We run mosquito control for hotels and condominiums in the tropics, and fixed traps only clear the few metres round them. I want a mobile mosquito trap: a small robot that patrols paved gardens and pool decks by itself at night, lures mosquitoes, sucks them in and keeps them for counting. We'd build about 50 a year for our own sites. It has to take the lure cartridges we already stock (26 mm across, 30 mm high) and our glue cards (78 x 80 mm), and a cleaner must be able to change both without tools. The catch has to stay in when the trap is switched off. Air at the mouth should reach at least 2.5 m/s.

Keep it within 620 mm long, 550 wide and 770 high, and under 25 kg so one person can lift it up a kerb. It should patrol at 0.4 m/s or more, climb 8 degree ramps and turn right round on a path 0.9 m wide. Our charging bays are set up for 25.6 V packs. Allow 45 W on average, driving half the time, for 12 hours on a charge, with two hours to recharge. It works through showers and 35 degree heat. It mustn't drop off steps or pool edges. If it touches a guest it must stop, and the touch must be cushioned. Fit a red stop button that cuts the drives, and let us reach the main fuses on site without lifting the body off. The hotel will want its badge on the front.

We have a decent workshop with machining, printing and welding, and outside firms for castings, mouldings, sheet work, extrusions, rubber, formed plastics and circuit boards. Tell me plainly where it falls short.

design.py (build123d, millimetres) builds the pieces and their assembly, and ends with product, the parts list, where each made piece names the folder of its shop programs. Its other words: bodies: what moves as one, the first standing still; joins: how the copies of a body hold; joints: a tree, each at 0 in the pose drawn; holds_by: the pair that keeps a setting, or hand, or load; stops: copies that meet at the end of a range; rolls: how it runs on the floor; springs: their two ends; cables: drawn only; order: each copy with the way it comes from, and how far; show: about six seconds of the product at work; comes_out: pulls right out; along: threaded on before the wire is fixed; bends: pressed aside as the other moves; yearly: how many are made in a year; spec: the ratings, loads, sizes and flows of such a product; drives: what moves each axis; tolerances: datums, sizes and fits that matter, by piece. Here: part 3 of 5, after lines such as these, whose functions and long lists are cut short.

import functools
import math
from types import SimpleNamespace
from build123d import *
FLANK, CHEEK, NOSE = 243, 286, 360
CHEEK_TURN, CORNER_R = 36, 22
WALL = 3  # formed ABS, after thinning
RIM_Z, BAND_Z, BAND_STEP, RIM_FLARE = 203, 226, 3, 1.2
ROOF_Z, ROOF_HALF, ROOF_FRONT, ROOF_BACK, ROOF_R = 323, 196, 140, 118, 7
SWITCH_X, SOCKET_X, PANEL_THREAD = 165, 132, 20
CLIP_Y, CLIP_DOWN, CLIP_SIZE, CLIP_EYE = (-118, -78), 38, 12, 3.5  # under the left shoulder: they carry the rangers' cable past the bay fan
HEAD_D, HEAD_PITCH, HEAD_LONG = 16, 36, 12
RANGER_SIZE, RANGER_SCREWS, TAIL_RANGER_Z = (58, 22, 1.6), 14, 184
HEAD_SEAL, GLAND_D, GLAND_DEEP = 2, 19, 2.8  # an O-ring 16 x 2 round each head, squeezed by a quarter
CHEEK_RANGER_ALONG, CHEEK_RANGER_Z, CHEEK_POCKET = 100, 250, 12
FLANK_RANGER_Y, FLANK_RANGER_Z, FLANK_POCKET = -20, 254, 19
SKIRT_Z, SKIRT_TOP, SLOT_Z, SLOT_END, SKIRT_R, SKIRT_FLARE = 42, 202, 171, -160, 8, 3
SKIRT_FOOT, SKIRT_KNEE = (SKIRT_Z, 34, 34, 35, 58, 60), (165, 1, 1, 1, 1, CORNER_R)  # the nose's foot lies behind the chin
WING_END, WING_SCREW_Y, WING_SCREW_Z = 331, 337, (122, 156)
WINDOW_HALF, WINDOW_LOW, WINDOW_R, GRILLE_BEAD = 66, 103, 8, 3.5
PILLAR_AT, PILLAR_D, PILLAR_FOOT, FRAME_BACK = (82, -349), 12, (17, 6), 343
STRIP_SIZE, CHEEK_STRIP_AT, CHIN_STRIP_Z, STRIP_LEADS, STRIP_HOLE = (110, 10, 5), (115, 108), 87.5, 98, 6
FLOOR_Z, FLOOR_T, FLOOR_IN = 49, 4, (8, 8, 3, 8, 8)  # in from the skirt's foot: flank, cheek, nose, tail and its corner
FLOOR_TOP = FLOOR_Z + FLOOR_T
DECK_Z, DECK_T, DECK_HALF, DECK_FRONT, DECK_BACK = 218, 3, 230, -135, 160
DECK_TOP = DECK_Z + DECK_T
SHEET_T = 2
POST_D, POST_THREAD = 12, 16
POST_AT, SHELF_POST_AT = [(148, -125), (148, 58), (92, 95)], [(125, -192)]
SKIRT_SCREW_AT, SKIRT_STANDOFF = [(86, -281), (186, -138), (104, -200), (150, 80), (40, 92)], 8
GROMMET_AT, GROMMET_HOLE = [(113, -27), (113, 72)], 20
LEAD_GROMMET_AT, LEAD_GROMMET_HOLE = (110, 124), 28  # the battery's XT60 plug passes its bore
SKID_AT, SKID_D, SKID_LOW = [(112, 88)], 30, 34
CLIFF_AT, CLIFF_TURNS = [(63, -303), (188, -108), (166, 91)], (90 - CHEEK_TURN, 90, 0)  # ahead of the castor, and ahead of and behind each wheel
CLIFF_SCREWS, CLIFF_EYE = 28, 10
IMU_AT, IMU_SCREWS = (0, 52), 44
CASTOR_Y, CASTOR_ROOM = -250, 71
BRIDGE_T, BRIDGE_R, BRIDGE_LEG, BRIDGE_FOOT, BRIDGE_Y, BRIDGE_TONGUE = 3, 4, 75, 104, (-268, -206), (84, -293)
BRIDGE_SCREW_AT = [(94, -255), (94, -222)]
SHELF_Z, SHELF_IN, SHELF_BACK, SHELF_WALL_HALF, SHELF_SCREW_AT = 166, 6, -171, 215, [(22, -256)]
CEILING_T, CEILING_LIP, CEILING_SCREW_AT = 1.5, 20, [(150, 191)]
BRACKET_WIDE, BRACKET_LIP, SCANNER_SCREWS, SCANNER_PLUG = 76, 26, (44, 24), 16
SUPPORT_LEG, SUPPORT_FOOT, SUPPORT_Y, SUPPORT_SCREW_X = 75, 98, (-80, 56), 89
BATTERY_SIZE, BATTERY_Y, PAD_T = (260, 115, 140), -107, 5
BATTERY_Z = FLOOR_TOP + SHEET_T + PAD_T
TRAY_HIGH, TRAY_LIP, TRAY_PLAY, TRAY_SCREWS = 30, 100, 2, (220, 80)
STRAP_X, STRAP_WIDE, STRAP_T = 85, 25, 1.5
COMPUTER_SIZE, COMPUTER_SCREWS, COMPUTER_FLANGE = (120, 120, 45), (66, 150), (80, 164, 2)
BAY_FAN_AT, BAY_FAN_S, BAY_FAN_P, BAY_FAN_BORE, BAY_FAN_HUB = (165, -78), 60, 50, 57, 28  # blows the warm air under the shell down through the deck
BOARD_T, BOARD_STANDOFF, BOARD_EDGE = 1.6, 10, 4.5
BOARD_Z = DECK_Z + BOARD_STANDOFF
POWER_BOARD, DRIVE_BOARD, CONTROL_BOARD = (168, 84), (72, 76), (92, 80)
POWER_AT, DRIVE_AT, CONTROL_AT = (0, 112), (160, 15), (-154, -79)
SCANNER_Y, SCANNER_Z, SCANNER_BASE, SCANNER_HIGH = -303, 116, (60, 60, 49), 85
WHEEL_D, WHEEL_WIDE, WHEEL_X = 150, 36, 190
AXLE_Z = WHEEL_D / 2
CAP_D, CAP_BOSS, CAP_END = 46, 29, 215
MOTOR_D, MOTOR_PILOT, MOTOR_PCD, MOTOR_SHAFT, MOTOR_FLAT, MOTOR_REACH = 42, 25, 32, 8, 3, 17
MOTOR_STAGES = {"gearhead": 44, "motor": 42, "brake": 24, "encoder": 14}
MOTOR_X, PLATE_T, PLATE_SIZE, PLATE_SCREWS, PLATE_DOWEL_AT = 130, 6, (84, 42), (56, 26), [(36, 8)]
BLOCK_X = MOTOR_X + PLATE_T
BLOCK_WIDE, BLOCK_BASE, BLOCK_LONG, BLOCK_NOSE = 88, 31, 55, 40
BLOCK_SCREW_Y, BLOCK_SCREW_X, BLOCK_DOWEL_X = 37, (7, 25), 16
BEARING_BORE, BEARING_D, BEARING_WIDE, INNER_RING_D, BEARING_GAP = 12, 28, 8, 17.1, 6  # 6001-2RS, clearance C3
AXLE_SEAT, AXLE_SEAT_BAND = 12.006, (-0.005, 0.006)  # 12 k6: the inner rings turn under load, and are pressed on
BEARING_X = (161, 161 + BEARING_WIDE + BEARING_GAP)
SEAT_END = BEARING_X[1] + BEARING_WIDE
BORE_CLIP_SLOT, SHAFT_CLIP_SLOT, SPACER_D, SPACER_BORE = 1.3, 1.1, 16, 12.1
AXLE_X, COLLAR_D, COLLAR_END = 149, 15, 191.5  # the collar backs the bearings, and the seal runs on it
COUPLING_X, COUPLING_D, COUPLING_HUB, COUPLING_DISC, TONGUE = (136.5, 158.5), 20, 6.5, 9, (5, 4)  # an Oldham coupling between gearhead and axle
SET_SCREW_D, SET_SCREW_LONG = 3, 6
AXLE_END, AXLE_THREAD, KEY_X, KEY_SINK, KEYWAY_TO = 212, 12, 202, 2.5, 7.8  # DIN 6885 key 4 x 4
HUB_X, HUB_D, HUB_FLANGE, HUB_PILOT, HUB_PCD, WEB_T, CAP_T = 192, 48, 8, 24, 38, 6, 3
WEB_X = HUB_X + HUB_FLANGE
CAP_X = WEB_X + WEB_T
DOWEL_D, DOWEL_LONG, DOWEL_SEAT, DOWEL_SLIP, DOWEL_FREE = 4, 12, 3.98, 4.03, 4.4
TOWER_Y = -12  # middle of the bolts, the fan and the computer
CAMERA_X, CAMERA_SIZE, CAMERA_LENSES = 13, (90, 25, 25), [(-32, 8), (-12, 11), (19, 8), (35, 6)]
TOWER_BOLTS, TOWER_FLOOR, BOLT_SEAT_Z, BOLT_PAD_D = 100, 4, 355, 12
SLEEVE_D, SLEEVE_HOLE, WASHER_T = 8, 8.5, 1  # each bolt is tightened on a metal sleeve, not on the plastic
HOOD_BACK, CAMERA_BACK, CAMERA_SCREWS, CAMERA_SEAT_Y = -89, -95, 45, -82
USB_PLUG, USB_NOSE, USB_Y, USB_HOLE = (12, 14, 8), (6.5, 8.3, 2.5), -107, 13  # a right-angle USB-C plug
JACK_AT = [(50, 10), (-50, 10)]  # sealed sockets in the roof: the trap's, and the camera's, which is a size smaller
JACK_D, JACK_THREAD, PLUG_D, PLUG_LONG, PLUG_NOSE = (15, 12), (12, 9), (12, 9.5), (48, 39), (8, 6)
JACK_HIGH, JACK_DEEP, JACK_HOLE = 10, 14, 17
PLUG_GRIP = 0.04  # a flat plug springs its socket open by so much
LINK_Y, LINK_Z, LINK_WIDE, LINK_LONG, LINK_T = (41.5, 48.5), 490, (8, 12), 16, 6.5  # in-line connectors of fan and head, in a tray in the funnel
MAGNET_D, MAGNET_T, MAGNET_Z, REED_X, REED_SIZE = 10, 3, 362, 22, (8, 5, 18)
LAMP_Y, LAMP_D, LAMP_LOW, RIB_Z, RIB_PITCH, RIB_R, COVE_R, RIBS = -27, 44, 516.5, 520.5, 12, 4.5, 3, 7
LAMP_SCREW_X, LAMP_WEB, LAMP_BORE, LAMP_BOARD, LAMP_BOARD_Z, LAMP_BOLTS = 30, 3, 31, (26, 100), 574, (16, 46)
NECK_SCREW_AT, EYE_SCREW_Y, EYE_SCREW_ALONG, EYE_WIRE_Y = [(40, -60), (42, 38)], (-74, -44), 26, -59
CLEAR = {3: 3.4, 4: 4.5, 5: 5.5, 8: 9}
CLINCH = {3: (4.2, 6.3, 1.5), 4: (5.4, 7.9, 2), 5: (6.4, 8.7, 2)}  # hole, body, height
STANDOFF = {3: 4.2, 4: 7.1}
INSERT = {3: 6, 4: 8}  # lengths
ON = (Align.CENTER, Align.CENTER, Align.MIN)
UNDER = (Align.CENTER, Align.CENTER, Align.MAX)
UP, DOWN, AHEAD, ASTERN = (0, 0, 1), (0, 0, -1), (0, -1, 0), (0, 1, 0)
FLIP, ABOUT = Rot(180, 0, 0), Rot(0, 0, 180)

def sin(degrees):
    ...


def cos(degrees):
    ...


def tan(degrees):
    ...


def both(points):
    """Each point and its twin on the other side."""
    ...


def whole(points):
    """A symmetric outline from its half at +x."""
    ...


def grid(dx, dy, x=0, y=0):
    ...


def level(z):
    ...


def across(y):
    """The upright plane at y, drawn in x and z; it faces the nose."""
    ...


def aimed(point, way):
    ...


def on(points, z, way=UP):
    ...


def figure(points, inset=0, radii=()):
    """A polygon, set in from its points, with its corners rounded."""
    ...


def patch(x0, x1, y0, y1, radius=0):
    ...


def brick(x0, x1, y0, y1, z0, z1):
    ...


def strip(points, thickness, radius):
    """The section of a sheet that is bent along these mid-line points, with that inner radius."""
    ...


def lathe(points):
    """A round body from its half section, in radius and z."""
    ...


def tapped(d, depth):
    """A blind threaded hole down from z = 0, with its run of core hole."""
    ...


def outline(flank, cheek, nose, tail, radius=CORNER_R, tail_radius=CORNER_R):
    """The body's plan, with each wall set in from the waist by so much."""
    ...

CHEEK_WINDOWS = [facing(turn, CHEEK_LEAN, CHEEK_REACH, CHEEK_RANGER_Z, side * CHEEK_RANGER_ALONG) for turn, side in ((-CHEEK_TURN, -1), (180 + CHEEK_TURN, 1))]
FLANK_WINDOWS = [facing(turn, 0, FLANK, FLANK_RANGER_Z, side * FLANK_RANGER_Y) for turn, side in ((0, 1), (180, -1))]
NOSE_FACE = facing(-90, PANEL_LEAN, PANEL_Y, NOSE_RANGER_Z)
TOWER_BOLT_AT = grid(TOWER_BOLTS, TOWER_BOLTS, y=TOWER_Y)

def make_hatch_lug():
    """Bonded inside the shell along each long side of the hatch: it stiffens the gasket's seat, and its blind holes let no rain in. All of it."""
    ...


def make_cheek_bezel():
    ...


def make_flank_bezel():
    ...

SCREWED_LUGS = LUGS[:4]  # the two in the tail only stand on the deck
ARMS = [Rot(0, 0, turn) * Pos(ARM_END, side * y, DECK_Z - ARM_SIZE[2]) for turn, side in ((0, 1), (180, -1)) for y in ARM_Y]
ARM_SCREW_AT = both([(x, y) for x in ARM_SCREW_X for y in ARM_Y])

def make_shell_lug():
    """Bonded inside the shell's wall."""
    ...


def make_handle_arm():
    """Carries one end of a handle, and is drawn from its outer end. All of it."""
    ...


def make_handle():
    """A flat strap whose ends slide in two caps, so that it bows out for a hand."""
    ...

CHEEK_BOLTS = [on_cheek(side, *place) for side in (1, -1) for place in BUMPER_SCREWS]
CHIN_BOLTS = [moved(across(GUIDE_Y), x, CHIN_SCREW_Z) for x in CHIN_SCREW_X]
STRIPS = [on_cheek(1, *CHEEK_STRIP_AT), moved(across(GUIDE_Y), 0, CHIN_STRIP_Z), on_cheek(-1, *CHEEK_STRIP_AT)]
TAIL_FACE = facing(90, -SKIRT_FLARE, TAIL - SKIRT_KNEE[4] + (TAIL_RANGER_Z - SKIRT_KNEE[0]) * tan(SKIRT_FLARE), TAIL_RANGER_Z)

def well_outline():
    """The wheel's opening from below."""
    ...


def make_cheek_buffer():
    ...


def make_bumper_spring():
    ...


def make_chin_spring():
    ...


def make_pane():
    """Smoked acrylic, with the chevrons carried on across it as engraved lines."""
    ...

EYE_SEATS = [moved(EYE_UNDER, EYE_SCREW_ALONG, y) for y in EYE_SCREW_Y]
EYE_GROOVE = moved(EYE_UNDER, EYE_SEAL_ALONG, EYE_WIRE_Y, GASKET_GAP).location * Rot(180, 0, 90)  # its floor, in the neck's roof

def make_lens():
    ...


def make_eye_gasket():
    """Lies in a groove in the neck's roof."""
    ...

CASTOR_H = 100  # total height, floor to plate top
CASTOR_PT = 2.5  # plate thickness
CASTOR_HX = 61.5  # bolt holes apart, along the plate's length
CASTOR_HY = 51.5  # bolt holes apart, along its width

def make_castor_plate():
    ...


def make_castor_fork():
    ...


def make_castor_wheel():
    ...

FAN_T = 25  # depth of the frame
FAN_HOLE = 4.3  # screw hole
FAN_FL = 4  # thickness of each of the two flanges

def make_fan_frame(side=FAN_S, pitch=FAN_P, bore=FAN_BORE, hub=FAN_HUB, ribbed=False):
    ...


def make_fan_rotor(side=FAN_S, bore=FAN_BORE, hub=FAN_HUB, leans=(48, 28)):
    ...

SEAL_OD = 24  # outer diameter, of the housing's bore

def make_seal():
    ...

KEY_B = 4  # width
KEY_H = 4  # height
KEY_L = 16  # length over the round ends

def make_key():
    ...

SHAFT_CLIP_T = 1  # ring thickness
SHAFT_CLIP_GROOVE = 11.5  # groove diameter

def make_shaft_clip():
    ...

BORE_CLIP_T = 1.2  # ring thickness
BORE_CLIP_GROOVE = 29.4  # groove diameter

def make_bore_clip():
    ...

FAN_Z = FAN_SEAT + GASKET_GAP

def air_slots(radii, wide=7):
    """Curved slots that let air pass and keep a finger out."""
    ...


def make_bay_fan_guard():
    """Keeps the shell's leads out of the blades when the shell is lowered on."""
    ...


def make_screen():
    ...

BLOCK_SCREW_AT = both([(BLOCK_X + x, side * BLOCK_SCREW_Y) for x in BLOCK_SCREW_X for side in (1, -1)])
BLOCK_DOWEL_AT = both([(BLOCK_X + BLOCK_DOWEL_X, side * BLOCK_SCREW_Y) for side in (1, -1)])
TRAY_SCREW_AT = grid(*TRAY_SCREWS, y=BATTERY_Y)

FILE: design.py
SENSOR_SCREW_AT = both([(x + end * CLIFF_SCREWS / 2 * cos(turn), y + end * CLIFF_SCREWS / 2 * sin(turn)) for (x, y), turn in zip(CLIFF_AT, CLIFF_TURNS) for end in (1, -1)]
                       + [(IMU_SCREWS / 2, IMU_AT[1])])
DRAIN_X, DRAIN_D = COUPLING_X[1] - COUPLING_HUB / 2, 5  # under each bearing block: the key reaches the axle's set screw here, and water runs out
CASTOR_BOLT_AT = grid(CASTOR_HY, CASTOR_HX, y=CASTOR_Y)
BRIDGE_TOP = CASTOR_H + BRIDGE_T
BRACKET_Y = SCANNER_Y + SCANNER_BASE[1] / 2
SCANNER_PORT_Z = SCANNER_Z + 20
SCANNER_SCREW_AT = grid(*SCANNER_SCREWS, y=SCANNER_PORT_Z)
SUPPORT_SCREW_AT = grid(2 * SUPPORT_SCREW_X, TOWER_BOLTS, y=TOWER_Y)
COMPUTER_SCREW_AT = grid(*COMPUTER_SCREWS, y=TOWER_Y)
BAY_FAN_SCREW_AT = grid(BAY_FAN_P, BAY_FAN_P, *BAY_FAN_AT)
DECK_NUT_AT = SUPPORT_SCREW_AT + COMPUTER_SCREW_AT + BAY_FAN_SCREW_AT
DRIVE_BOARD_AT = both([DRIVE_AT])
SUPPORT_TOP = ROOF_Z - WALL


def board_holes(size, at=(0, 0)):
    """One in each corner; the long power board has two more in the middle."""
    wide, deep = (side - 2 * BOARD_EDGE for side in size)
    return grid(wide, deep, *at) + grid(0, deep, *at)[::2] * (size == POWER_BOARD)


BOARD_SCREW_AT = [hole for size, at in ((POWER_BOARD, POWER_AT), (CONTROL_BOARD, CONTROL_AT), *[(DRIVE_BOARD, at) for at in DRIVE_BOARD_AT]) for hole in board_holes(size, at)]


def drills(*sets):
    """Upright rods that cut holes right through: each set is its places and a diameter."""
    return [Solid.make_cylinder(d / 2, ROOF_Z + 10, Plane((x, y, -1))) for places, d in sets for x, y in places]


def make_floor_plate():
    with BuildSketch() as shape:
        add(outline(*[foot + inset for foot, inset in zip(SKIRT_FOOT[1:5], FLOOR_IN)], CORNER_R - FLOOR_IN[0], SKIRT_FOOT[5] - FLOOR_IN[4]))
        with Locations((0, CASTOR_Y)):
            Circle(CASTOR_ROOM, mode=Mode.SUBTRACT)
            Rectangle(90, 100, align=(Align.CENTER, Align.MAX), mode=Mode.SUBTRACT)
        add([Rot(0, 0, turn) * well_outline() for turn in (0, 180)], mode=Mode.SUBTRACT)
        offset(amount=-3)  # in and out again rounds the corners
        offset(amount=3)
    with BuildPart() as plate:
        extrude(level(FLOOR_Z) * shape.sketch, FLOOR_T, dir=UP)
        with BuildSketch(level(FLOOR_Z)):
            with Locations(*grid(2 * STRAP_X, BATTERY_SIZE[1] + FLOOR_T, y=BATTERY_Y)):
                SlotOverall(STRAP_WIDE + 6, FLOOR_T)
        extrude(amount=FLOOR_T, mode=Mode.SUBTRACT)
        add(drills((BLOCK_SCREW_AT + both(POST_AT + SHELF_POST_AT + BRIDGE_SCREW_AT + SKID_AT), CLEAR[5]), (TRAY_SCREW_AT, CLEAR[4]), (BLOCK_DOWEL_AT[:2], DOWEL_SLIP),
                   (BLOCK_DOWEL_AT[2:], DOWEL_FREE), (both(SKIRT_SCREW_AT), STANDOFF[4]), (both(CLIFF_AT), CLIFF_EYE + 2), (SENSOR_SCREW_AT, 3),
                   (both([(DRAIN_X, 0)]), DRAIN_D + 1)), mode=Mode.SUBTRACT)
    return plate.part


def make_deck():
    with BuildPart() as deck:
        extrude(level(DECK_Z) * patch(-DECK_HALF, DECK_HALF, DECK_FRONT, DECK_BACK, 14), DECK_T)
        with BuildSketch(level(DECK_Z)):  # lightening, and air for the boards
            with Locations(*both([(172, 112)])):
                RectangleRounded(64, 44, 8)
            with Locations((0, TOWER_Y), POWER_AT):
                RectangleRounded(80, 50, 8)
            with Locations(BAY_FAN_AT):
                add(air_slots((15.5, 24.5)))
        extrude(amount=DECK_T, mode=Mode.SUBTRACT)
        add(drills((both(POST_AT) + ARM_SCREW_AT, CLEAR[5]), ([(lug.position.X, lug.position.Y) for lug in SCREWED_LUGS], CLEAR[4]), (DECK_NUT_AT, CLINCH[4][0]),
                   (BOARD_SCREW_AT, STANDOFF[3]), (both(GROMMET_AT), GROMMET_HOLE), ([LEAD_GROMMET_AT], LEAD_GROMMET_HOLE)), mode=Mode.SUBTRACT)
    return deck.part


def hat(foot, leg, low, high, thickness, radius):
    """A hat section in x and z, whose feet stand on low and whose top lies at high."""
    half = [(foot, low + thickness / 2), (leg, low + thickness / 2), (leg, high - thickness / 2)]
    return strip(whole(half), thickness, radius)


def make_castor_bridge():
    half, tip = BRIDGE_TONGUE[0] / 2, BRIDGE_TONGUE[1]
    plan = [(half, tip), (half, BRIDGE_Y[0]), (BRIDGE_FOOT + 1, BRIDGE_Y[0]), (BRIDGE_FOOT + 1, 0)]
    with BuildPart() as bridge:
        extrude(across(tip) * hat(BRIDGE_FOOT, BRIDGE_LEG, FLOOR_TOP, BRIDGE_TOP, BRIDGE_T, BRIDGE_R), BRIDGE_Y[1] - tip, dir=ASTERN)
        extrude(figure(whole(plan), radii=[8, 3, 0, 0, 0, 0, 3, 8]), BRIDGE_TOP + 1, mode=Mode.INTERSECT)
        add(drills((CASTOR_BOLT_AT, CLEAR[8]), (both(BRIDGE_SCREW_AT), CLINCH[5][0])), mode=Mode.SUBTRACT)
    return bridge.part


def make_scanner_bracket():
    y, low, high = BRACKET_Y + SHEET_T / 2, BRIDGE_TOP + SHEET_T / 2, SHELF_Z - SHEET_T / 2
    with BuildPart() as bracket:
        extrude(Plane.YZ * strip([(BRIDGE_Y[1], low), (y, low), (y, high), (y + BRACKET_LIP, high)], SHEET_T, SHEET_T), BRACKET_WIDE / 2, both=True)
        add(drills((CASTOR_BOLT_AT[2:], CLEAR[8])), mode=Mode.SUBTRACT)
        with Locations(*on(both(SHELF_SCREW_AT), high)):
            Cylinder(CLINCH[4][0] / 2, SHEET_T, mode=Mode.SUBTRACT)
        with BuildSketch(across(BRACKET_Y)):
            with Locations(*SCANNER_SCREW_AT):
                Circle(CLEAR[3] / 2)
            with Locations((0, SCANNER_PORT_Z)):
                Circle(SCANNER_PLUG / 2 + 2)
        extrude(amount=-SHEET_T, mode=Mode.SUBTRACT)
    return bracket.part


CEILING_BACK = SHELF_BACK - SHEET_T / 2 - CEILING_T
CEILING_SCREWS = [aimed((x, CEILING_BACK, z), AHEAD) for x, z in both(CEILING_SCREW_AT)]


def make_shelf():
    """The black floor of the scanner's slot, folded up at the back to hide the battery."""
    fold = SHELF_BACK - 2.5 * SHEET_T
    with BuildSketch() as shape:
        add(outline(*[SHELF_IN] * 4))
        add(patch(-FLANK, FLANK, 4 - FRAME_BACK, fold), mode=Mode.INTERSECT)
        add(patch(-WINDOW_HALF - 5, WINDOW_HALF + 5, -NOSE, 3 - WING_END), mode=Mode.SUBTRACT)
        add(patch(-SCANNER_BASE[0] / 2 - 2, SCANNER_BASE[0] / 2 + 2, -NOSE, BRACKET_Y + 2), mode=Mode.SUBTRACT)
        offset(amount=-2)
        offset(amount=2)
    with BuildPart() as shelf:
        extrude(level(SHELF_Z) * shape.sketch, SHEET_T, dir=UP)
        extrude(Plane.YZ * strip([(fold - 1, SHELF_Z + SHEET_T / 2), (SHELF_BACK, SHELF_Z + SHEET_T / 2), (SHELF_BACK, SKIRT_TOP)], SHEET_T, SHEET_T), SHELF_WALL_HALF, both=True)
        add(drills((both(SHELF_POST_AT), CLEAR[5]), (both(SHELF_SCREW_AT), CLEAR[4])), mode=Mode.SUBTRACT)
        with Locations(*CEILING_SCREWS):
            Cylinder(CLINCH[4][0] / 2, CEILING_T + SHEET_T, align=UNDER, mode=Mode.SUBTRACT)
    return shelf.part


def make_slot_ceiling():
    """Closes the shell's nose over the scanner's slot, so that rain which blows in stays off the boards."""
    y, z, fold = CEILING_BACK + CEILING_T / 2, RIM_Z + CEILING_T / 2, CEILING_BACK - 2 * CEILING_T
    with BuildSketch() as shape:
        add(outline(*[WALL] * 4))
        add(patch(-FLANK, FLANK, -FRAME_BACK - 3, fold), mode=Mode.INTERSECT)
        offset(amount=-2)
        offset(amount=2)
    with BuildPart() as ceiling:
        extrude(level(RIM_Z) * shape.sketch, CEILING_T, dir=UP)
        extrude(Plane.YZ * strip([(fold - 1, z), (y, z), (y, RIM_Z - CEILING_LIP)], CEILING_T, CEILING_T), SHELF_WALL_HALF, both=True)
        with Locations(*CEILING_SCREWS):
            Cylinder(CLEAR[4] / 2, CEILING_T, align=UNDER, mode=Mode.SUBTRACT)
    return ceiling.part


def make_column_support():
    with BuildPart() as support:
        extrude(across(SUPPORT_Y[0]) * hat(SUPPORT_FOOT, SUPPORT_LEG, DECK_TOP, SUPPORT_TOP, SHEET_T, SHEET_T), SUPPORT_Y[1] - SUPPORT_Y[0], dir=ASTERN)
        with BuildSketch(Plane.YZ):  # air for the computer
            with Locations((TOWER_Y, (DECK_TOP + SUPPORT_TOP) / 2)):
                RectangleRounded(80, 50, 10)
        extrude(amount=SUPPORT_FOOT, both=True, mode=Mode.SUBTRACT)
        add(drills((SUPPORT_SCREW_AT, CLEAR[4]), (TOWER_BOLT_AT, CLINCH[5][0]), *[([at], d + 0.3) for at, d in zip(JACK_AT, JACK_THREAD)]), mode=Mode.SUBTRACT)
    return support.part


def make_battery_tray():
    def channel(inside):
        with BuildSketch() as section:
            for wall, mode in ((SHEET_T, Mode.ADD), (0, Mode.SUBTRACT)):
                with Locations((0, TRAY_HIGH)):
                    RectangleRounded(inside + TRAY_PLAY + 2 * wall, 2 * (TRAY_HIGH - SHEET_T + wall), SHEET_T + wall, mode=mode)
            split(bisect_by=Plane.XZ.offset(-TRAY_HIGH))
        return section.sketch

    with BuildPart() as tray:
        extrude(Plane.XZ * channel(BATTERY_SIZE[0]), BATTERY_SIZE[1] / 2 - 2 * SHEET_T, both=True)
        extrude(Plane.YZ * channel(BATTERY_SIZE[1]), TRAY_LIP / 2, both=True)
        add(drills((grid(*TRAY_SCREWS), CLINCH[4][0])), mode=Mode.SUBTRACT)
    return tray.part


def make_battery_pad():
    with BuildPart() as pad:
        with BuildSketch():
            RectangleRounded(BATTERY_SIZE[0] - 4, BATTERY_SIZE[1] - 9, 5)
        extrude(amount=PAD_T)
        add(drills((grid(*TRAY_SCREWS), 12)), mode=Mode.SUBTRACT)
    return pad.part


DECK_POST, SHELF_POST = DECK_Z - FLOOR_TOP, SHELF_Z - FLOOR_TOP
SKID_LONG, SKID_NOSE = FLOOR_Z - SKID_LOW, 6


def make_post(length):
    with BuildPart() as post:
        Cylinder(POST_D / 2, length, align=ON)
        chamfer(post.edges().filter_by(GeomType.CIRCLE), 0.5)
        add([Pos(0, 0, length) * tapped(5, POST_THREAD), FLIP * tapped(5, POST_THREAD)], mode=Mode.SUBTRACT)
    return post.part


def make_deck_post():
    return make_post(DECK_POST)


def make_shelf_post():
    return make_post(SHELF_POST)


def make_skid():
    with BuildPart() as skid:
        Cylinder(SKID_D / 2, SKID_LONG, align=ON)
        chamfer(skid.edges().group_by(Axis.Z)[0], SKID_NOSE)
        chamfer(skid.edges().group_by(Axis.Z)[-1], 0.5)
        Hole(5 / 2)  # tapped M5
    return skid.part


def make_board(size, holes):
    with BuildPart() as board:
        with BuildSketch():
            RectangleRounded(*size, 2)
            with Locations(*holes):
                Circle(1.6, mode=Mode.SUBTRACT)
        extrude(amount=BOARD_T)
    return board.part

LAMP_HOLES = both([(LAMP_BOLTS[0] / 2, LAMP_BOLTS[1])])


def make_power_board():
    return make_board(POWER_BOARD, board_holes(POWER_BOARD))


def make_drive_board():
    return make_board(DRIVE_BOARD, board_holes(DRIVE_BOARD))


def make_control_board():
    return make_board(CONTROL_BOARD, board_holes(CONTROL_BOARD))


def make_lamp_board():
    return make_board(LAMP_BOARD, LAMP_HOLES)


# ---------------------------------------------------------------- Drive: z runs out along the axle and y points up, but for wheel and cap

BLOCK_LOW = AXLE_Z - FLOOR_TOP
PLATE_SCREW_AT = grid(*PLATE_SCREWS)
MOTOR_SCREW_AT = [(MOTOR_PCD / 2 * cos(turn), MOTOR_PCD / 2 * sin(turn)) for turn in range(45, 360, 90)]
HUB_SCREW_AT = [(HUB_PCD / 2 * cos(turn), HUB_PCD / 2 * sin(turn)) for turn in range(45, 360, 90)]
SEAT_DEEP, BORE_CLIP_Z = SEAT_END - BLOCK_X, BEARING_X[0] - BLOCK_X - BORE_CLIP_SLOT
PLATE_THREAD, FOOT_THREAD, DOWEL_DEEP, FOOT_DOWEL_DEEP = 12, 14, DOWEL_LONG - PLATE_T, DOWEL_LONG - FLOOR_T
PILOT_D, PILOT_DEEP, PLATE_R, PLATE_BORE, SINK_D, LEAD_IN = MOTOR_PILOT + 0.1, 3, 4, 12, 9, 0.5


def reamed(d, core, depth):
    """A blind reamed hole down from z = 0, with its lead-in and its run of drilled hole."""
    return lathe([(0, 0), (d / 2 + 0.3, 0), (d / 2, -0.3), (d / 2, -depth), (core / 2, -depth), (core / 2, -depth - 1), (0, -depth - 1 - core / 2 * tan(20))])


def make_bearing_block():
    with BuildPart() as block:
        Box(BLOCK_WIDE, 2 * BLOCK_LOW, BLOCK_BASE, align=ON)
        Cylinder(BLOCK_NOSE / 2, BLOCK_LONG, align=ON)
        add(lathe([(0, 0), (BEARING_D / 2 + LEAD_IN, 0), (BEARING_D / 2, LEAD_IN), (BEARING_D / 2, SEAT_DEEP), (SEAL_OD / 2, SEAT_DEEP),
                   (SEAL_OD / 2, BLOCK_LONG - LEAD_IN), (SEAL_OD / 2 + LEAD_IN, BLOCK_LONG), (0, BLOCK_LONG)]), mode=Mode.SUBTRACT)
        with Locations((0, 0, BORE_CLIP_Z)):
            Cylinder(BORE_CLIP_GROOVE / 2, BORE_CLIP_SLOT, align=ON, mode=Mode.SUBTRACT)
        with Locations(*on(PLATE_SCREW_AT, 0, DOWN)):
            add(tapped(4, PLATE_THREAD), mode=Mode.SUBTRACT)
        with Locations(*on(both(PLATE_DOWEL_AT), 0, DOWN)):
            add(reamed(DOWEL_SEAT, DOWEL_D - 0.2, DOWEL_DEEP + 1), mode=Mode.SUBTRACT)
        with Locations(*[aimed((x, -BLOCK_LOW, z), AHEAD) for x, z in both([(BLOCK_SCREW_Y, z) for z in BLOCK_SCREW_X])]):
            add(tapped(5, FOOT_THREAD), mode=Mode.SUBTRACT)
        with Locations(*[aimed((x, -BLOCK_LOW, z), AHEAD) for x, z in both([(BLOCK_SCREW_Y, BLOCK_DOWEL_X)])]):
            add(reamed(DOWEL_SEAT, DOWEL_D - 0.2, FOOT_DOWEL_DEEP + 1), mode=Mode.SUBTRACT)
        with Locations(aimed((0, 0, DRAIN_X - BLOCK_X), AHEAD)):
            Cylinder(DRAIN_D / 2, BLOCK_LOW, align=ON, mode=Mode.SUBTRACT)
    return block.part


def make_motor_plate():
    with BuildPart() as plate:
        with BuildSketch():
            RectangleRounded(*PLATE_SIZE, PLATE_R)
        extrude(amount=PLATE_T)
        Cylinder(PILOT_D / 2, PILOT_DEEP, align=ON, mode=Mode.SUBTRACT)
        with Locations(*on(MOTOR_SCREW_AT, PLATE_T)):
            CounterSinkHole(CLEAR[4] / 2, SINK_D / 2, counter_sink_angle=90)
        add(drills(([(0, 0)], PLATE_BORE), (PLATE_SCREW_AT, CLEAR[4]), (both(PLATE_DOWEL_AT), DOWEL_SLIP)), mode=Mode.SUBTRACT)
    return plate.part


AXLE_LONG, STUB_D, STUB_LONG = AXLE_END - AXLE_X, MOTOR_SHAFT - 0.02, COUPLING_X[1] - AXLE_X
CLIP_Z, COLLAR_Z = BEARING_X[0] - SHAFT_CLIP_SLOT - AXLE_X, (SEAT_END - AXLE_X, COLLAR_END - AXLE_X)
# From the coupling outward: the bearings go on from this end, and pass neither the seal's track nor the hub's seat
AXLE_PROFILE = [(STUB_D / 2 - LEAD_IN, 0), (STUB_D / 2, LEAD_IN), (STUB_D / 2, STUB_LONG), (AXLE_SEAT / 2 - LEAD_IN, STUB_LONG), (AXLE_SEAT / 2, STUB_LONG + LEAD_IN),
                (AXLE_SEAT / 2, COLLAR_Z[0]), (COLLAR_D / 2, COLLAR_Z[0]), (COLLAR_D / 2, COLLAR_Z[1] - 0.8), (COLLAR_D / 2 - LEAD_IN, COLLAR_Z[1]),
                (BEARING_BORE / 2, COLLAR_Z[1]), (BEARING_BORE / 2, AXLE_LONG - 2), (BEARING_BORE / 2 - 0.9, AXLE_LONG)]


def make_axle():
    with BuildPart() as axle:
        add(lathe([(0, 0), *AXLE_PROFILE, (0, AXLE_LONG)]))
        with BuildSketch(level(CLIP_Z)):  # DIN 471 groove
            Circle(BEARING_BORE)
            Circle(SHAFT_CLIP_GROOVE / 2, mode=Mode.SUBTRACT)
        extrude(amount=SHAFT_CLIP_SLOT, mode=Mode.SUBTRACT)
        add(brick(MOTOR_FLAT, STUB_D, -STUB_D, STUB_D, 0, STUB_LONG), mode=Mode.SUBTRACT)
        add(Pos(0, 0, AXLE_LONG) * tapped(5, AXLE_THREAD), mode=Mode.SUBTRACT)
        with BuildSketch(Plane.YZ.offset(BEARING_BORE / 2 - KEY_SINK)):
            with Locations((0, KEY_X - AXLE_X)):
                SlotOverall(KEY_L, KEY_B, rotation=90)
        extrude(amount=KEY_H, mode=Mode.SUBTRACT)
    return axle.part


def make_bearing_spacer():
    """Between the inner rings, so that the press's force passes no ball."""
    with BuildPart() as spacer:
        Cylinder(SPACER_D / 2, BEARING_GAP, align=ON)
        Hole(SPACER_BORE / 2)
    return spacer.part


HUB_LONG = AXLE_END - HUB_X - 0.3
HUB_PROFILE = [(HUB_D / 2 - LEAD_IN, 0), (HUB_D / 2, LEAD_IN), (HUB_D / 2, HUB_FLANGE), (HUB_PILOT / 2 - 0.03, HUB_FLANGE), (HUB_PILOT / 2 - 0.03, HUB_LONG - LEAD_IN), (HUB_PILOT / 2 - LEAD_IN, HUB_LONG)]
HUB_BORE = BEARING_BORE + 0.02


def make_hub():
    with BuildPart() as hub:
        add(lathe([(0, 0), *HUB_PROFILE, (0, HUB_LONG)]))
        Hole(HUB_BORE / 2)
        chamfer(hub.edges().filter_by(GeomType.CIRCLE).group_by(SortBy.RADIUS)[0], 0.3)
        add(brick(0, KEYWAY_TO, -KEY_B / 2, KEY_B / 2, 0, HUB_LONG), mode=Mode.SUBTRACT)
        add(drills((HUB_SCREW_AT, 4)), mode=Mode.SUBTRACT)
    return hub.part


CAP_LONG, CAP_SEAT, CAP_RECESS = CAP_END - CAP_X, AXLE_END - CAP_X, HUB_PILOT + 0.2
CAP_PROFILE = [(CAP_D / 2, 0), (CAP_D / 2, CAP_T), (CAP_BOSS / 2, CAP_T), (CAP_BOSS / 2, CAP_LONG - 1.5), (CAP_BOSS / 2 - 1.5, CAP_LONG)]


def make_hub_cap():
    """Clamps the wheel to the hub, and is drawn against the axle's end by the middle screw."""
    with BuildPart() as cap:
        add(lathe([(0, 0), *CAP_PROFILE, (0, CAP_LONG)]))
        Cylinder(CAP_RECESS / 2, CAP_SEAT, align=ON, mode=Mode.SUBTRACT)
        add(drills(([(0, 0)], CLEAR[5]), (HUB_SCREW_AT, CLEAR[4])), mode=Mode.SUBTRACT)
    return cap.part


# ---------------------------------------------------------------- Other bought parts

RIM_R = WHEEL_D / 2 - 14


def make_tyre():
    with BuildPart() as tyre:
        Cylinder(WHEEL_D / 2, WHEEL_WIDE)
        fillet(tyre.edges().filter_by(GeomType.CIRCLE), 7)
        Hole(RIM_R)
        with Locations(*[(0, 0, z) for z in (-6, 6)]):
            Torus(WHEEL_D / 2, 1.5, mode=Mode.SUBTRACT)
    return tyre.part


def make_rim():
    web = WEB_X - WHEEL_X
    with BuildPart() as rim:
        Cylinder(RIM_R, WHEEL_WIDE)
        Hole(RIM_R - 5)
        with Locations((0, 0, web)):
            Cylinder(RIM_R - 1, WEB_T, align=ON)
        with BuildSketch(level(web + WEB_T)):  # sunk fields between six spokes
            Circle(RIM_R - 9)
            Circle(CAP_D / 2 + 4, mode=Mode.SUBTRACT)
            with PolarLocations(0, 3, angular_range=180):
                Rectangle(WHEEL_D, 9, mode=Mode.SUBTRACT)
        extrude(amount=-WEB_T / 2, mode=Mode.SUBTRACT)
        add(drills(([(0, 0)], HUB_PILOT), (HUB_SCREW_AT, CLEAR[4])), mode=Mode.SUBTRACT)
    return rim.part


def stage_z(name):
    """Where a stage of the gear motor begins, behind the gearhead's face."""
    names = list(MOTOR_STAGES)
    return -sum(MOTOR_STAGES[other] for other in names[:names.index(name)])


def make_motor_stage(name):
    with BuildPart() as stage:
        with Locations((0, 0, stage_z(name))):
            Cylinder(MOTOR_D / 2 - (name == "encoder") * 2, MOTOR_STAGES[name], align=UNDER)
        chamfer(stage.edges().filter_by(GeomType.CIRCLE), 0.6)
        if name == "gearhead":
            Cylinder(MOTOR_PILOT / 2, 2.5, align=ON)
            Cylinder(MOTOR_SHAFT / 2 + 0.1, 16, mode=Mode.SUBTRACT)
            with Locations(*MOTOR_SCREW_AT):
                Cylinder(2, 8, align=UNDER, mode=Mode.SUBTRACT)
        else:
            with Locations((0, MOTOR_D / 2 - 1, stage_z(name) - MOTOR_STAGES[name] / 2)):  # its socket
                Box(14, 8, 9)
    return stage.part


def make_motor_shaft():
    with BuildPart() as shaft:
        with Locations((0, 0, MOTOR_REACH)):
            Cylinder(MOTOR_SHAFT / 2, MOTOR_REACH + 8, align=UNDER)
        chamfer(shaft.edges().group_by(Axis.Z)[-1], 0.4)
        add(brick(MOTOR_FLAT, MOTOR_SHAFT, -MOTOR_SHAFT, MOTOR_SHAFT, MOTOR_REACH - 12, MOTOR_REACH), mode=Mode.SUBTRACT)
    return shaft.part


def make_coupling_hub():
    with BuildPart() as hub:
        Cylinder(COUPLING_D / 2, COUPLING_HUB + TONGUE[1], align=ON)
        with Locations(*[(0, side * (COUPLING_D + TONGUE[0]) / 2, COUPLING_HUB) for side in (1, -1)]):
            Box(COUPLING_D, COUPLING_D, TONGUE[1], align=ON, mode=Mode.SUBTRACT)
        with BuildSketch():  # a D bore
            Circle(MOTOR_SHAFT / 2)
            add(patch(MOTOR_FLAT, MOTOR_SHAFT, -MOTOR_SHAFT, MOTOR_SHAFT), mode=Mode.SUBTRACT)
        extrude(amount=COUPLING_HUB + TONGUE[1], mode=Mode.SUBTRACT)
        with Locations(aimed((0, 0, COUPLING_HUB / 2), (1, 0, 0))):
            Cylinder(SET_SCREW_D / 2, COUPLING_D, align=ON, mode=Mode.SUBTRACT)
    return hub.part


def make_coupling_disc():
    with BuildPart() as disc:
        Cylinder(COUPLING_D / 2, COUPLING_DISC, align=ON)
        Hole(MOTOR_SHAFT / 2 + 0.5)
        with Locations(Location(), Pos(0, 0, COUPLING_DISC) * Rot(0, 0, 90)):  # a slot in each face, at right angles
            Box(COUPLING_D, TONGUE[0], 2 * TONGUE[1] + 0.2, mode=Mode.SUBTRACT)
    return disc.part


def make_ring(outer, inner, high, edge=0):
    with BuildPart() as ring:
        Cylinder(outer / 2, high, align=ON)
        if edge:
            chamfer(ring.edges().filter_by(GeomType.CIRCLE), edge)
        if inner:
            Hole(inner / 2)
    return ring.part


def make_box(size, edge=0):
    with BuildPart() as box:
        Box(*size, align=ON)
        if edge:
            fillet(box.edges().filter_by(Axis.Z), edge)
    return box.part


OUTLET_AT = (50, BATTERY_Y + BATTERY_SIZE[1] / 2 + 5, BATTERY_Z + 105)


def make_battery():
    with BuildPart() as battery:
        Box(*BATTERY_SIZE, align=ON)
        fillet(battery.edges(), 3)
        with Locations(Vector(OUTLET_AT) - Vector(0, BATTERY_Y + 3, BATTERY_Z)):  # the gland of its lead
            Box(18, 6, 10)
    return battery.part


def make_strap():
    half, high = BATTERY_SIZE[1] / 2, BATTERY_Z + BATTERY_SIZE[2] - FLOOR_Z
    with BuildPart() as strap:
        extrude(Plane.YZ * figure(whole([(half, 0), (half, high)]), -STRAP_T, [STRAP_T, 3 + STRAP_T, 3 + STRAP_T, STRAP_T]), STRAP_WIDE / 2, both=True)
        extrude(Plane.YZ * figure(whole([(half, 0), (half, high)]), 0, [0, 3, 3, 0]), STRAP_WIDE / 2, both=True, mode=Mode.SUBTRACT)
        with Locations((0, -20, high + STRAP_T)):  # the buckle
            Box(STRAP_WIDE + 6, 30, 7, align=ON)
    return strap.part


COMPUTER_PORTS = {"power": -44, "control": -22, "inertial": 0, "scanner": 22, "camera": 44}
PORT_Z = 16


def make_computer():
    with BuildPart() as computer:
        Box(*COMPUTER_SIZE, align=ON)
        fillet(computer.edges().filter_by(Axis.Z), 5)
        with Locations((0, 0, COMPUTER_SIZE[2])):  # cooling fins
            with GridLocations(9, 0, 12, 1):
                Box(6, COMPUTER_SIZE[1], 12, align=UNDER, mode=Mode.SUBTRACT)
        with Locations(*[(x, -COMPUTER_SIZE[1] / 2, PORT_Z) for x in COMPUTER_PORTS.values()]):
            Box(14, 4, 9, mode=Mode.SUBTRACT)
        Box(*COMPUTER_FLANGE, align=ON)
        with GridLocations(*COMPUTER_SCREWS, 2, 2):
            Hole(CLEAR[4] / 2)
    return computer.part


def make_eared(size, pitch, screw, ear, snout=0):
    """A small unit in a case, with an ear at each end for its screws."""
    with BuildPart() as unit:
        add(make_box(size, 2))
        with BuildSketch():
            SlotCenterToCenter(pitch, 2.4 * screw)
            with Locations(*both([(pitch / 2, 0)])):
                Circle(CLEAR[screw] / 2, mode=Mode.SUBTRACT)
        extrude(amount=ear)
        if snout:
            Cylinder(snout / 2, FLOOR_T + 2, align=UNDER)
    return unit.part


def make_scanner_base():
    with BuildPart() as base:
        add(make_box(SCANNER_BASE, 4))
        with Locations(*[aimed((x, SCANNER_BASE[1] / 2, z - SCANNER_Z), ASTERN) for x, z in SCANNER_SCREW_AT]):
            Cylinder(1.5, 7, align=UNDER, mode=Mode.SUBTRACT)
        with Locations(aimed((0, SCANNER_BASE[1] / 2, SCANNER_PORT_Z - SCANNER_Z), ASTERN)):
            Cylinder(SCANNER_PLUG / 2, 12, align=ON)
    return base.part


def make_scanner_hood():
    with BuildPart() as hood:
        add(make_box((*SCANNER_BASE[:2], 4), 4))
        Cone(27, 23, SCANNER_HIGH - SCANNER_BASE[2], align=ON)
        with GridLocations(SCANNER_BASE[0] - 9, SCANNER_BASE[1] - 9, 2, 2):  # its corner screws
            Cylinder(2.2, 5.2, align=ON)
    return hood.part


def make_ranger():
    with BuildPart() as ranger:
        with Locations((0, 0, -HEAD_LONG)):
            Box(*RANGER_SIZE, align=UNDER)
            with Locations(*both([(HEAD_PITCH / 2, 0)])):
                Cylinder(HEAD_D / 2, HEAD_LONG, align=ON)
                Box(10, 6, 7, align=UNDER)  # the bus comes in at one plug and goes on from the other
            with GridLocations(0, RANGER_SCREWS, 1, 2):
                Cylinder(1.6, 6, mode=Mode.SUBTRACT)
        with Locations(*both([(HEAD_PITCH / 2, 0)])):
            Cylinder(HEAD_D / 2 - 1.2, 0.8, align=UNDER, mode=Mode.SUBTRACT)
    return ranger.part


def make_camera():
    with BuildPart() as camera:
        with BuildSketch():
            SlotOverall(*CAMERA_SIZE[:2])
        extrude(amount=CAMERA_SIZE[2])
        for x, d in CAMERA_LENSES:
            with Locations((x, 0, CAMERA_SIZE[2])):
                Cone(3, d / 2 + 1, 1.5, align=UNDER, mode=Mode.SUBTRACT)
        with Locations(*both([(CAMERA_SCREWS / 2, 0)])):
            Cylinder(1.5, 4, align=ON, mode=Mode.SUBTRACT)
        with Locations((-CAMERA_SIZE[0] / 2, 0, CAMERA_BACK - USB_Y)):
            Box(2 * USB_NOSE[0], USB_NOSE[2] - PLUG_GRIP, USB_NOSE[1], mode=Mode.SUBTRACT)
    return camera.part


def make_usb_plug():
    with BuildPart() as plug:
        Box(*USB_PLUG)
        fillet(plug.edges().filter_by(Axis.X), 2)
        with Locations((USB_PLUG[0] / 2, 0, 0)):
            Box(*USB_NOSE, align=(Align.MIN, Align.CENTER, Align.CENTER))
    return plug.part


def make_link(k, plug):
    """One half of an in-line connector, drawn from the face where the halves meet."""
    nose = (8, LINK_T - 2 + PLUG_GRIP * plug, LINK_WIDE[k] - 2)
    with BuildPart() as half:
        Box(LINK_LONG, LINK_T, LINK_WIDE[k], align=(Align.MAX if plug else Align.MIN, Align.CENTER, Align.MIN))
        fillet(half.edges().filter_by(Axis.X), 1)
        with Locations((0, 0, LINK_WIDE[k] / 2)):
            Box(*nose, align=(Align.MIN, Align.CENTER, Align.CENTER), mode=Mode.ADD if plug else Mode.SUBTRACT)
    return half.part


PANEL_UNIT_DEEP = 28


def make_panel_unit(rocker):
    """The main switch, or the charge socket: a collar in front of the panel and a threaded body behind it."""
    with BuildPart() as unit:
        Cylinder(13, 3, align=ON)
        Cylinder(PANEL_THREAD / 2, 16, align=UNDER)
        Cylinder(8, PANEL_UNIT_DEEP, align=UNDER)
        if rocker:
            with Locations(Pos(0, 0, 2.5) * Rot(12, 0, 0)):
                Cylinder(8.5, 5)
        else:
            Cylinder(10, 10, align=ON)  # its rubber cap
    return unit.part


def make_jack(k):
    body, flange, nose = JACK_THREAD[k] / 2, JACK_D[k] / 2, PLUG_NOSE[k] / 2
    return lathe([(0, -JACK_DEEP), (body, -JACK_DEEP), (body, 0), (flange, 0), (flange, JACK_HIGH - 1), (flange - 1, JACK_HIGH), (nose, JACK_HIGH), (nose, 1), (0, 1)])


def make_plug(k):
    body, nose, deep = PLUG_D[k] / 2, PLUG_NOSE[k] / 2, JACK_HIGH - 2
    return lathe([(0, -deep), (nose - 0.5, -deep), (nose, 0.5 - deep), (nose, 0), (body, 0), (body, PLUG_LONG[k] - 12), (body - 1.5, PLUG_LONG[k]), (0, PLUG_LONG[k])])


def make_o_ring():
    with BuildPart() as ring:
        Torus((HEAD_D + HEAD_SEAL) / 2, HEAD_SEAL / 2)
    return ring.part


def make_nut(d, flats, high, nylon=0):
    with BuildPart() as nut:
        with BuildSketch():
            RegularPolygon(flats / 2, 6, major_radius=False)
        extrude(amount=high)
        if nylon:
            Cylinder(0.46 * flats, high + nylon, align=ON)
        Hole(d / 2)
    return nut.part


def make_clinch(d):
    hole, body, high = CLINCH[d]
    return lathe([(d / 2, -0.9), (hole / 2, -0.9), (hole / 2, 0), (body / 2, 0), (body / 2, high), (d / 2, high)])


def make_insert(d):
    return lathe([(d / 2, 0), (d / 2, -INSERT[d]), (d / 2 + 0.5, -INSERT[d]), (d / 2 + 0.5, 0)])


def make_grommet(hole):
    r, lip, panel = hole / 2, 2, DECK_T
    return lathe([(r - 2.5, lip), (r + 2.5, lip), (r + 2.5, 0), (r, 0), (r, -panel), (r + 2.5, -panel), (r + 2.5, -panel - lip), (r - 2.5, -panel - lip)])


def make_cable_clip():
    with BuildPart() as clip:
        add(make_box((CLIP_SIZE, CLIP_SIZE, 1.5), 2))
        with BuildSketch(Plane.YZ):  # two jaws, open between their tips
            with Locations((0, CLIP_EYE)):
                Circle(3)
                Circle(1.6, mode=Mode.SUBTRACT)
                Rectangle(2, 4, align=(Align.CENTER, Align.MIN), mode=Mode.SUBTRACT)
        extrude(amount=CLIP_SIZE / 4, both=True)
    return clip.part


def make_led():
    with BuildPart() as led:
        Cylinder(2.9, 1, align=ON)
        Cylinder(2.5, 8.6, align=ON)
        fillet(led.edges().group_by(Axis.Z)[-1], 2.4)
        Box(3, 0.5, 4, align=UNDER)
    return led.part


BUTTON_HEADS = {3: (5.7, 1.65, 2), 4: (7.6, 2.2, 2.5), 5: (9.5, 2.75, 3), 6: (10.5, 3.3, 4), 8: (14, 4.4, 5)}  # ISO 7380: diameter, height, key


@functools.cache
def make_screw(size):
    """A screw by its catalogue name, with its bearing face at z = 0."""
    kind, numbers = size.split()
    d, length = map(float, numbers.lstrip("M").split("x"))
    head, high, key = BUTTON_HEADS[round(d)]
    tip = [(0, -length), (0.38 * d, -length), (d / 2, 0.12 * d - length)]
    tops = {"ISO7380": [(d / 2, 0), (head / 2, 0), (head / 2, 0.15 * high), (0.42 * head, 0.55 * high), (0.22 * head, high), (0, high)],
            "ISO10642": [(d / 2, -0.62 * d), (1.12 * d, 0), (0, 0)], "ISO4026": [(d / 2, 0), (0, 0)], "TAPPING": [(d / 2, 0), (2.75, 0), (2.75, 1.3), (1.8, 2.4), (0, 2.4)]}
    with BuildPart() as screw:
        add(lathe(tip + tops[kind]))
        with BuildSketch(level(tops[kind][-1][1])):
            RegularPolygon((d if kind == "ISO4026" else 2 * key) / 4, 6, major_radius=False)
        extrude(amount=-0.3 * d, mode=Mode.SUBTRACT)
    return screw.part


# ---------------------------------------------------------------- Where the copies stand

DRIVES = [turn * Plane((0, 0, AXLE_Z), x_dir=ASTERN, z_dir=(1, 0, 0)).location for turn in (Location(), ABOUT)]
AXLES = [drive * Rot(0, 0, -90) for drive in DRIVES]  # flat, set screw and key face the drain
COUPLING_HUBS = [hub for drive, axle in zip(DRIVES, AXLES) for hub in (drive * Pos(0, 0, COUPLING_X[0]), axle * Pos(0, 0, COUPLING_X[1]) * FLIP)]
SIDEWAYS = Plane((0, 0, 0), x_dir=UP, z_dir=(1, 0, 0)).location
CASTOR = Pos(0, CASTOR_Y, CASTOR_H) * Rot(0, 0, -90)
FAN, BAY_FAN = (Pos(at) * Rot(0, 0, -90) for at in ((0, TOWER_Y, FAN_Z), (*BAY_FAN_AT, DECK_TOP)))
LAMP_BOARDS = [Pos(0, LAMP_Y, LAMP_BOARD_Z) * Rot(0, 0, turn) * across(-LAMP_WEB / 2).location for turn in (90, -90)]
RANGERS = [FLANK_WINDOWS[1].offset(-FLANK_POCKET), CHEEK_WINDOWS[1].offset(-CHEEK_POCKET), NOSE_FACE, CHEEK_WINDOWS[0].offset(-CHEEK_POCKET), FLANK_WINDOWS[0].offset(-FLANK_POCKET),
           TAIL_FACE]
EYE_SEAT_PAIRS = [aimed((side * seat.origin.X, seat.origin.Y, seat.origin.Z), (side * seat.z_dir.X, 0, seat.z_dir.Z)) for side in (1, -1) for seat in EYE_SEATS]
EYE_GASKETS = [turn * EYE_GROOVE for turn in (Location(), Pos(0, 2 * EYE_WIRE_Y) * ABOUT)]
BUMPER_WASHERS = [plane.location * Pos(0, 0, -WALL) * FLIP for plane in CHEEK_BOLTS + CHIN_BOLTS]
BUFFERS = [plane.location * Pos(0, STRIP_SIZE[1] / 2, STRIP_SIZE[2]) * Rot(90, 0, 0) for plane in STRIPS]
FLOOR_SCREW_AT = BLOCK_SCREW_AT + both(POST_AT + SHELF_POST_AT)
LAMP_BOLT_AT = [LAMP_BOARDS[0] * Pos(x, y, BOARD_T) for x, y in LAMP_HOLES]
CLIFF_SIZE, IMU_SIZE, EAR = (18, 18, 14), (34, 30, 14), 2
CLIFFS = [Pos(side * x, y, FLOOR_TOP) * Rot(0, 0, side * turn) for (x, y), turn in zip(CLIFF_AT, CLIFF_TURNS) for side in (1, -1)]


def along(places, z, points=((0, 0),), turn=Location()):
    """The same points at the same z in each of several places."""
    return [place * Pos(x, y, z) * turn for place in places for x, y in points]


def placed(planes, z=0):
    return [plane.location * Pos(0, 0, z) for plane in planes]


if __name__ == "__main__":
    gearhead, motor, brake, encoder = (make_motor_stage(name) for name in MOTOR_STAGES)
    motor_shaft, motor_plate, block, axle, spacer = make_motor_shaft(), make_motor_plate(), make_bearing_block(), make_axle(), make_bearing_spacer()
    inner_ring, outer_ring = make_ring(INNER_RING_D, BEARING_BORE, BEARING_WIDE), make_ring(BEARING_D, INNER_RING_D + 0.2, BEARING_WIDE, 0.3)
    bore_clip, shaft_clip, seal, key = make_bore_clip(), make_shaft_clip(), make_seal(), make_key()
    hub, rim, tyre, cap, dowel = make_hub(), make_rim(), make_tyre(), make_hub_cap(), make_ring(DOWEL_D, 0, DOWEL_LONG, 0.4)
    deck_post, shelf_post, skid, strap, grommet = make_deck_post(), make_shelf_post(), make_skid(), make_strap(), make_grommet(GROMMET_HOLE)
    cliff, ranger, drive_board, lamp_board = make_eared(CLIFF_SIZE, CLIFF_SCREWS, 3, EAR, CLIFF_EYE), make_ranger(), make_drive_board(), make_lamp_board()
    cheek_bezel, flank_bezel, lug, pane, screen, lens, led = make_cheek_bezel(), make_flank_bezel(), make_shell_lug(), make_pane(), make_screen(), make_lens(), make_led()
    magnet, panel_nut, screw = make_ring(MAGNET_D, 0, MAGNET_T, 0.15), make_nut(PANEL_THREAD, 25, 4), make_screw
    coupling_hub, coupling_disc, fan_spacer = make_coupling_hub(), make_coupling_disc(), make_ring(7, FAN_HOLE, FAN_T - 2 * FAN_FL)
    o_ring, hatch_lug, spring, contact_strip = make_o_ring(), make_hatch_lug(), make_bumper_spring(), make_box(STRIP_SIZE, 2)
    handle_arm, handle = make_handle_arm(), make_handle()
    cheek_buffer, chin_spring, cable_clip, eye_gasket = make_cheek_buffer(), make_chin_spring(), make_cable_clip(), make_eye_gasket()
    sleeve, washer = make_ring(SLEEVE_D, 5.3, BOLT_SEAT_Z - SUPPORT_TOP), {d: make_ring(12, d + 0.3, WASHER_T) for d in (4, 5)}
    clinch, insert = {d: make_clinch(d) for d in CLINCH}, {d: make_insert(d) for d in INSERT}
    lock_nut = {3: make_nut(3, 5.5, 2.4, 1.6), 4: make_nut(4, 7, 3.2, 1.8), 8: make_nut(8, 13, 6.8, 2.4)}
    nut, board_standoff, skirt_standoff = make_nut(3, 5.5, 2.4), make_ring(STANDOFF[3], 3, BOARD_STANDOFF), make_ring(STANDOFF[4], 4, SKIRT_STANDOFF)
    assembly = Compound(children=[
        Location() * make_floor_plate(),  # Floor plate-1
        *[at * skirt_standoff for at in on(both(SKIRT_SCREW_AT), FLOOR_TOP, DOWN)],  # Skirt standoff
        *[at * screw("ISO7380 M5x16") for at in on(FLOOR_SCREW_AT, FLOOR_Z, DOWN)],  # Floor screw
        *[at * gearhead for at in along(DRIVES, MOTOR_X)],  # Gearhead
        *[at * motor for at in along(DRIVES, MOTOR_X)],  # Motor
        *[at * brake for at in along(DRIVES, MOTOR_X)],  # Brake
        *[at * encoder for at in along(DRIVES, MOTOR_X)],  # Encoder
        *[at * motor_shaft for at in along(DRIVES, MOTOR_X)],  # Motor shaft
        *[at * motor_plate for at in along(DRIVES, MOTOR_X)],  # Motor plate
        *[at * screw("ISO10642 M4x12") for at in along(DRIVES, BLOCK_X, MOTOR_SCREW_AT)],  # Motor screw
        *[at * screw("ISO7380 M4x16") for at in along(DRIVES, MOTOR_X, PLATE_SCREW_AT, FLIP)],  # Plate screw
        *[at * dowel for at in along(DRIVES, MOTOR_X, both(PLATE_DOWEL_AT))],  # Plate dowel
        *[at * block for at in along(DRIVES, BLOCK_X)],  # Bearing block
        *[at * dowel for at in on(sorted(BLOCK_DOWEL_AT, reverse=True), FLOOR_Z)],  # Block dowel
        *[drive * Pos(0, 0, z) * outer_ring for drive in DRIVES for z in BEARING_X],  # Bearing outer ring
        *[drive * Pos(0, 0, z) * inner_ring for drive in DRIVES for z in BEARING_X],  # Bearing inner ring
        *[at * spacer for at in along(AXLES, BEARING_X[0] + BEARING_WIDE)],  # Bearing spacer
        *[at * bore_clip for at in along(DRIVES, BEARING_X[0] - BORE_CLIP_T)],  # Bore circlip
        *[at * axle for at in along(AXLES, AXLE_X)],  # Axle
        *[at * shaft_clip for at in along(AXLES, BEARING_X[0] - SHAFT_CLIP_T)],  # Shaft circlip
        *[at * FLIP * seal for at in along(DRIVES, BLOCK_X + BLOCK_LONG)],  # Shaft seal
        *[at * coupling_hub for at in COUPLING_HUBS],  # Coupling hub
        *[at * coupling_disc for at in along(DRIVES, COUPLING_X[0] + COUPLING_HUB)],  # Coupling disc
        *[at * screw(f"ISO4026 M{SET_SCREW_D}x{SET_SCREW_LONG}") for at in along(COUPLING_HUBS, COUPLING_HUB / 2, [(MOTOR_FLAT + SET_SCREW_LONG, 0)], SIDEWAYS)],  # Set screw
        *[at * key for at in along(AXLES, KEY_X, [(BEARING_BORE / 2 - KEY_SINK, 0)], SIDEWAYS)],  # Key
        *[at * hub for at in along(AXLES, HUB_X)],  # Hub
        *[at * rim for at in along(AXLES, WHEEL_X)],  # Rim
        *[at * tyre for at in along(AXLES, WHEEL_X)],  # Tyre
        *[at * cap for at in along(AXLES, CAP_X)],  # Hub cap
        *[at * screw("ISO7380 M4x16") for at in along(AXLES, CAP_X + CAP_T, HUB_SCREW_AT)],  # Wheel screw
        *[at * screw("ISO7380 M5x12") for at in along(AXLES, CAP_END)],  # Axle screw
        Location() * make_castor_bridge(),  # Castor bridge-1
        *[at * clinch[5] for at in on(both(BRIDGE_SCREW_AT), FLOOR_TOP + BRIDGE_T)],  # Bridge nut
        *[at * screw("ISO7380 M5x10") for at in on(both(BRIDGE_SCREW_AT), FLOOR_Z, DOWN)],  # Bridge screw
        CASTOR * make_castor_plate(),  # Castor plate-1
        CASTOR * make_castor_fork(),  # Castor fork-1
        CASTOR * make_castor_wheel(),  # Castor wheel-1
        *[at * screw("ISO7380 M8x16") for at in on(CASTOR_BOLT_AT[:2], CASTOR_H - CASTOR_PT, DOWN)],  # Front castor bolt
        *[at * screw("ISO7380 M8x20") for at in on(CASTOR_BOLT_AT[2:], CASTOR_H - CASTOR_PT, DOWN)],  # Rear castor bolt
        *[at * lock_nut[8] for at in on(CASTOR_BOLT_AT[:2], BRIDGE_TOP) + on(CASTOR_BOLT_AT[2:], BRIDGE_TOP + SHEET_T)],  # Castor nut
        Location() * make_scanner_bracket(),  # Scanner bracket-1
        *[at * clinch[4] for at in on(both(SHELF_SCREW_AT), SHELF_Z - SHEET_T, DOWN)],  # Bracket nut
        Pos(0, SCANNER_Y, SCANNER_Z) * make_scanner_base(),  # Scanner base-1
        Pos(0, SCANNER_Y, SCANNER_Z + SCANNER_BASE[2]) * make_scanner_hood(),  # Scanner hood-1
        *[aimed((x, BRACKET_Y + SHEET_T, z), ASTERN) * screw("ISO7380 M3x8") for x, z in SCANNER_SCREW_AT],  # Scanner screw
        *[at * skid for at in on(both(SKID_AT), SKID_LOW)],  # Skid
        *[at * screw("ISO7380 M5x16") for at in on(both(SKID_AT), FLOOR_TOP)],  # Skid screw
        *[at * cliff for at in CLIFFS],  # Cliff sensor
        Pos(*IMU_AT, FLOOR_TOP) * make_eared(IMU_SIZE, IMU_SCREWS, 3, EAR),  # Inertial unit-1
        *[at * screw("ISO7380 M3x6") for at in on(SENSOR_SCREW_AT, FLOOR_TOP + EAR)],  # Sensor screw
        Pos(0, BATTERY_Y, FLOOR_TOP) * make_battery_tray(),  # Battery tray-1
        *[at * clinch[4] for at in on(TRAY_SCREW_AT, FLOOR_TOP + SHEET_T)],  # Tray nut

        *[at * screw("ISO7380 M4x8") for at in on(TRAY_SCREW_AT, FLOOR_Z, DOWN)],  # Tray screw
        Pos(0, BATTERY_Y, FLOOR_TOP + SHEET_T) * make_battery_pad(),  # Battery pad-1
        Pos(0, BATTERY_Y, BATTERY_Z) * make_battery(),  # Battery-1
        *[at * strap for at in on(both([(STRAP_X, BATTERY_Y)]), FLOOR_Z)],  # Battery strap
        *[at * shelf_post for at in on(both(SHELF_POST_AT), FLOOR_TOP)],  # Shelf post
        Location() * make_shelf(),  # Shelf-1
        *[at * screw("ISO7380 M4x8") for at in on(both(SHELF_SCREW_AT), SHELF_Z + SHEET_T)],  # Shelf screw
        *[at * FLIP * clinch[4] for at in along(CEILING_SCREWS, -CEILING_T - SHEET_T)],  # Shelf nut
        Location() * make_slot_ceiling(),  # Slot ceiling-1
        *[at * screw("ISO7380 M4x8") for at in CEILING_SCREWS],  # Ceiling screw
        *[at * deck_post for at in on(both(POST_AT), FLOOR_TOP)],  # Deck post
        *[at * screw("ISO7380 M5x16") for at in on(both(SHELF_POST_AT), SHELF_Z + SHEET_T) + on(both(POST_AT), DECK_TOP)],  # Post screw
        Location() * make_deck(),  # Deck-1
        *[at * clinch[4] for at in on(DECK_NUT_AT, DECK_Z, DOWN)],  # Deck nut
        *[at * handle_arm for at in ARMS],  # Handle arm
        *[at * screw("ISO7380 M5x12") for at in on(ARM_SCREW_AT, DECK_TOP)],  # Arm screw
        *[at * board_standoff for at in on(BOARD_SCREW_AT, DECK_Z)],  # Board standoff
        *[at * grommet for at in on(both(GROMMET_AT), DECK_TOP)],  # Deck grommet
        Pos(*LEAD_GROMMET_AT, DECK_TOP) * make_grommet(LEAD_GROMMET_HOLE),  # Battery grommet-1
        Pos(*POWER_AT, BOARD_Z) * make_power_board(),  # Power board-1
        Pos(*CONTROL_AT, BOARD_Z) * make_control_board(),  # Control board-1
        *[at * drive_board for at in on(DRIVE_BOARD_AT, BOARD_Z)],  # Drive board
        *[at * screw("ISO7380 M3x6") for at in on(BOARD_SCREW_AT, BOARD_Z + BOARD_T)],  # Board screw
        Pos(0, TOWER_Y, DECK_TOP) * make_computer(),  # Computer-1
        *[at * screw("ISO7380 M4x8") for at in on(COMPUTER_SCREW_AT, DECK_TOP + COMPUTER_FLANGE[2])],  # Computer screw
        BAY_FAN * make_fan_frame(BAY_FAN_S, BAY_FAN_P, BAY_FAN_BORE, BAY_FAN_HUB, ribbed=True),  # Bay fan frame-1
        BAY_FAN * make_fan_rotor(BAY_FAN_S, BAY_FAN_BORE, BAY_FAN_HUB, leans=(60, 45)),  # Bay fan rotor-1
        Pos(*BAY_FAN_AT, DECK_TOP + FAN_T) * make_bay_fan_guard(),  # Bay fan guard-1
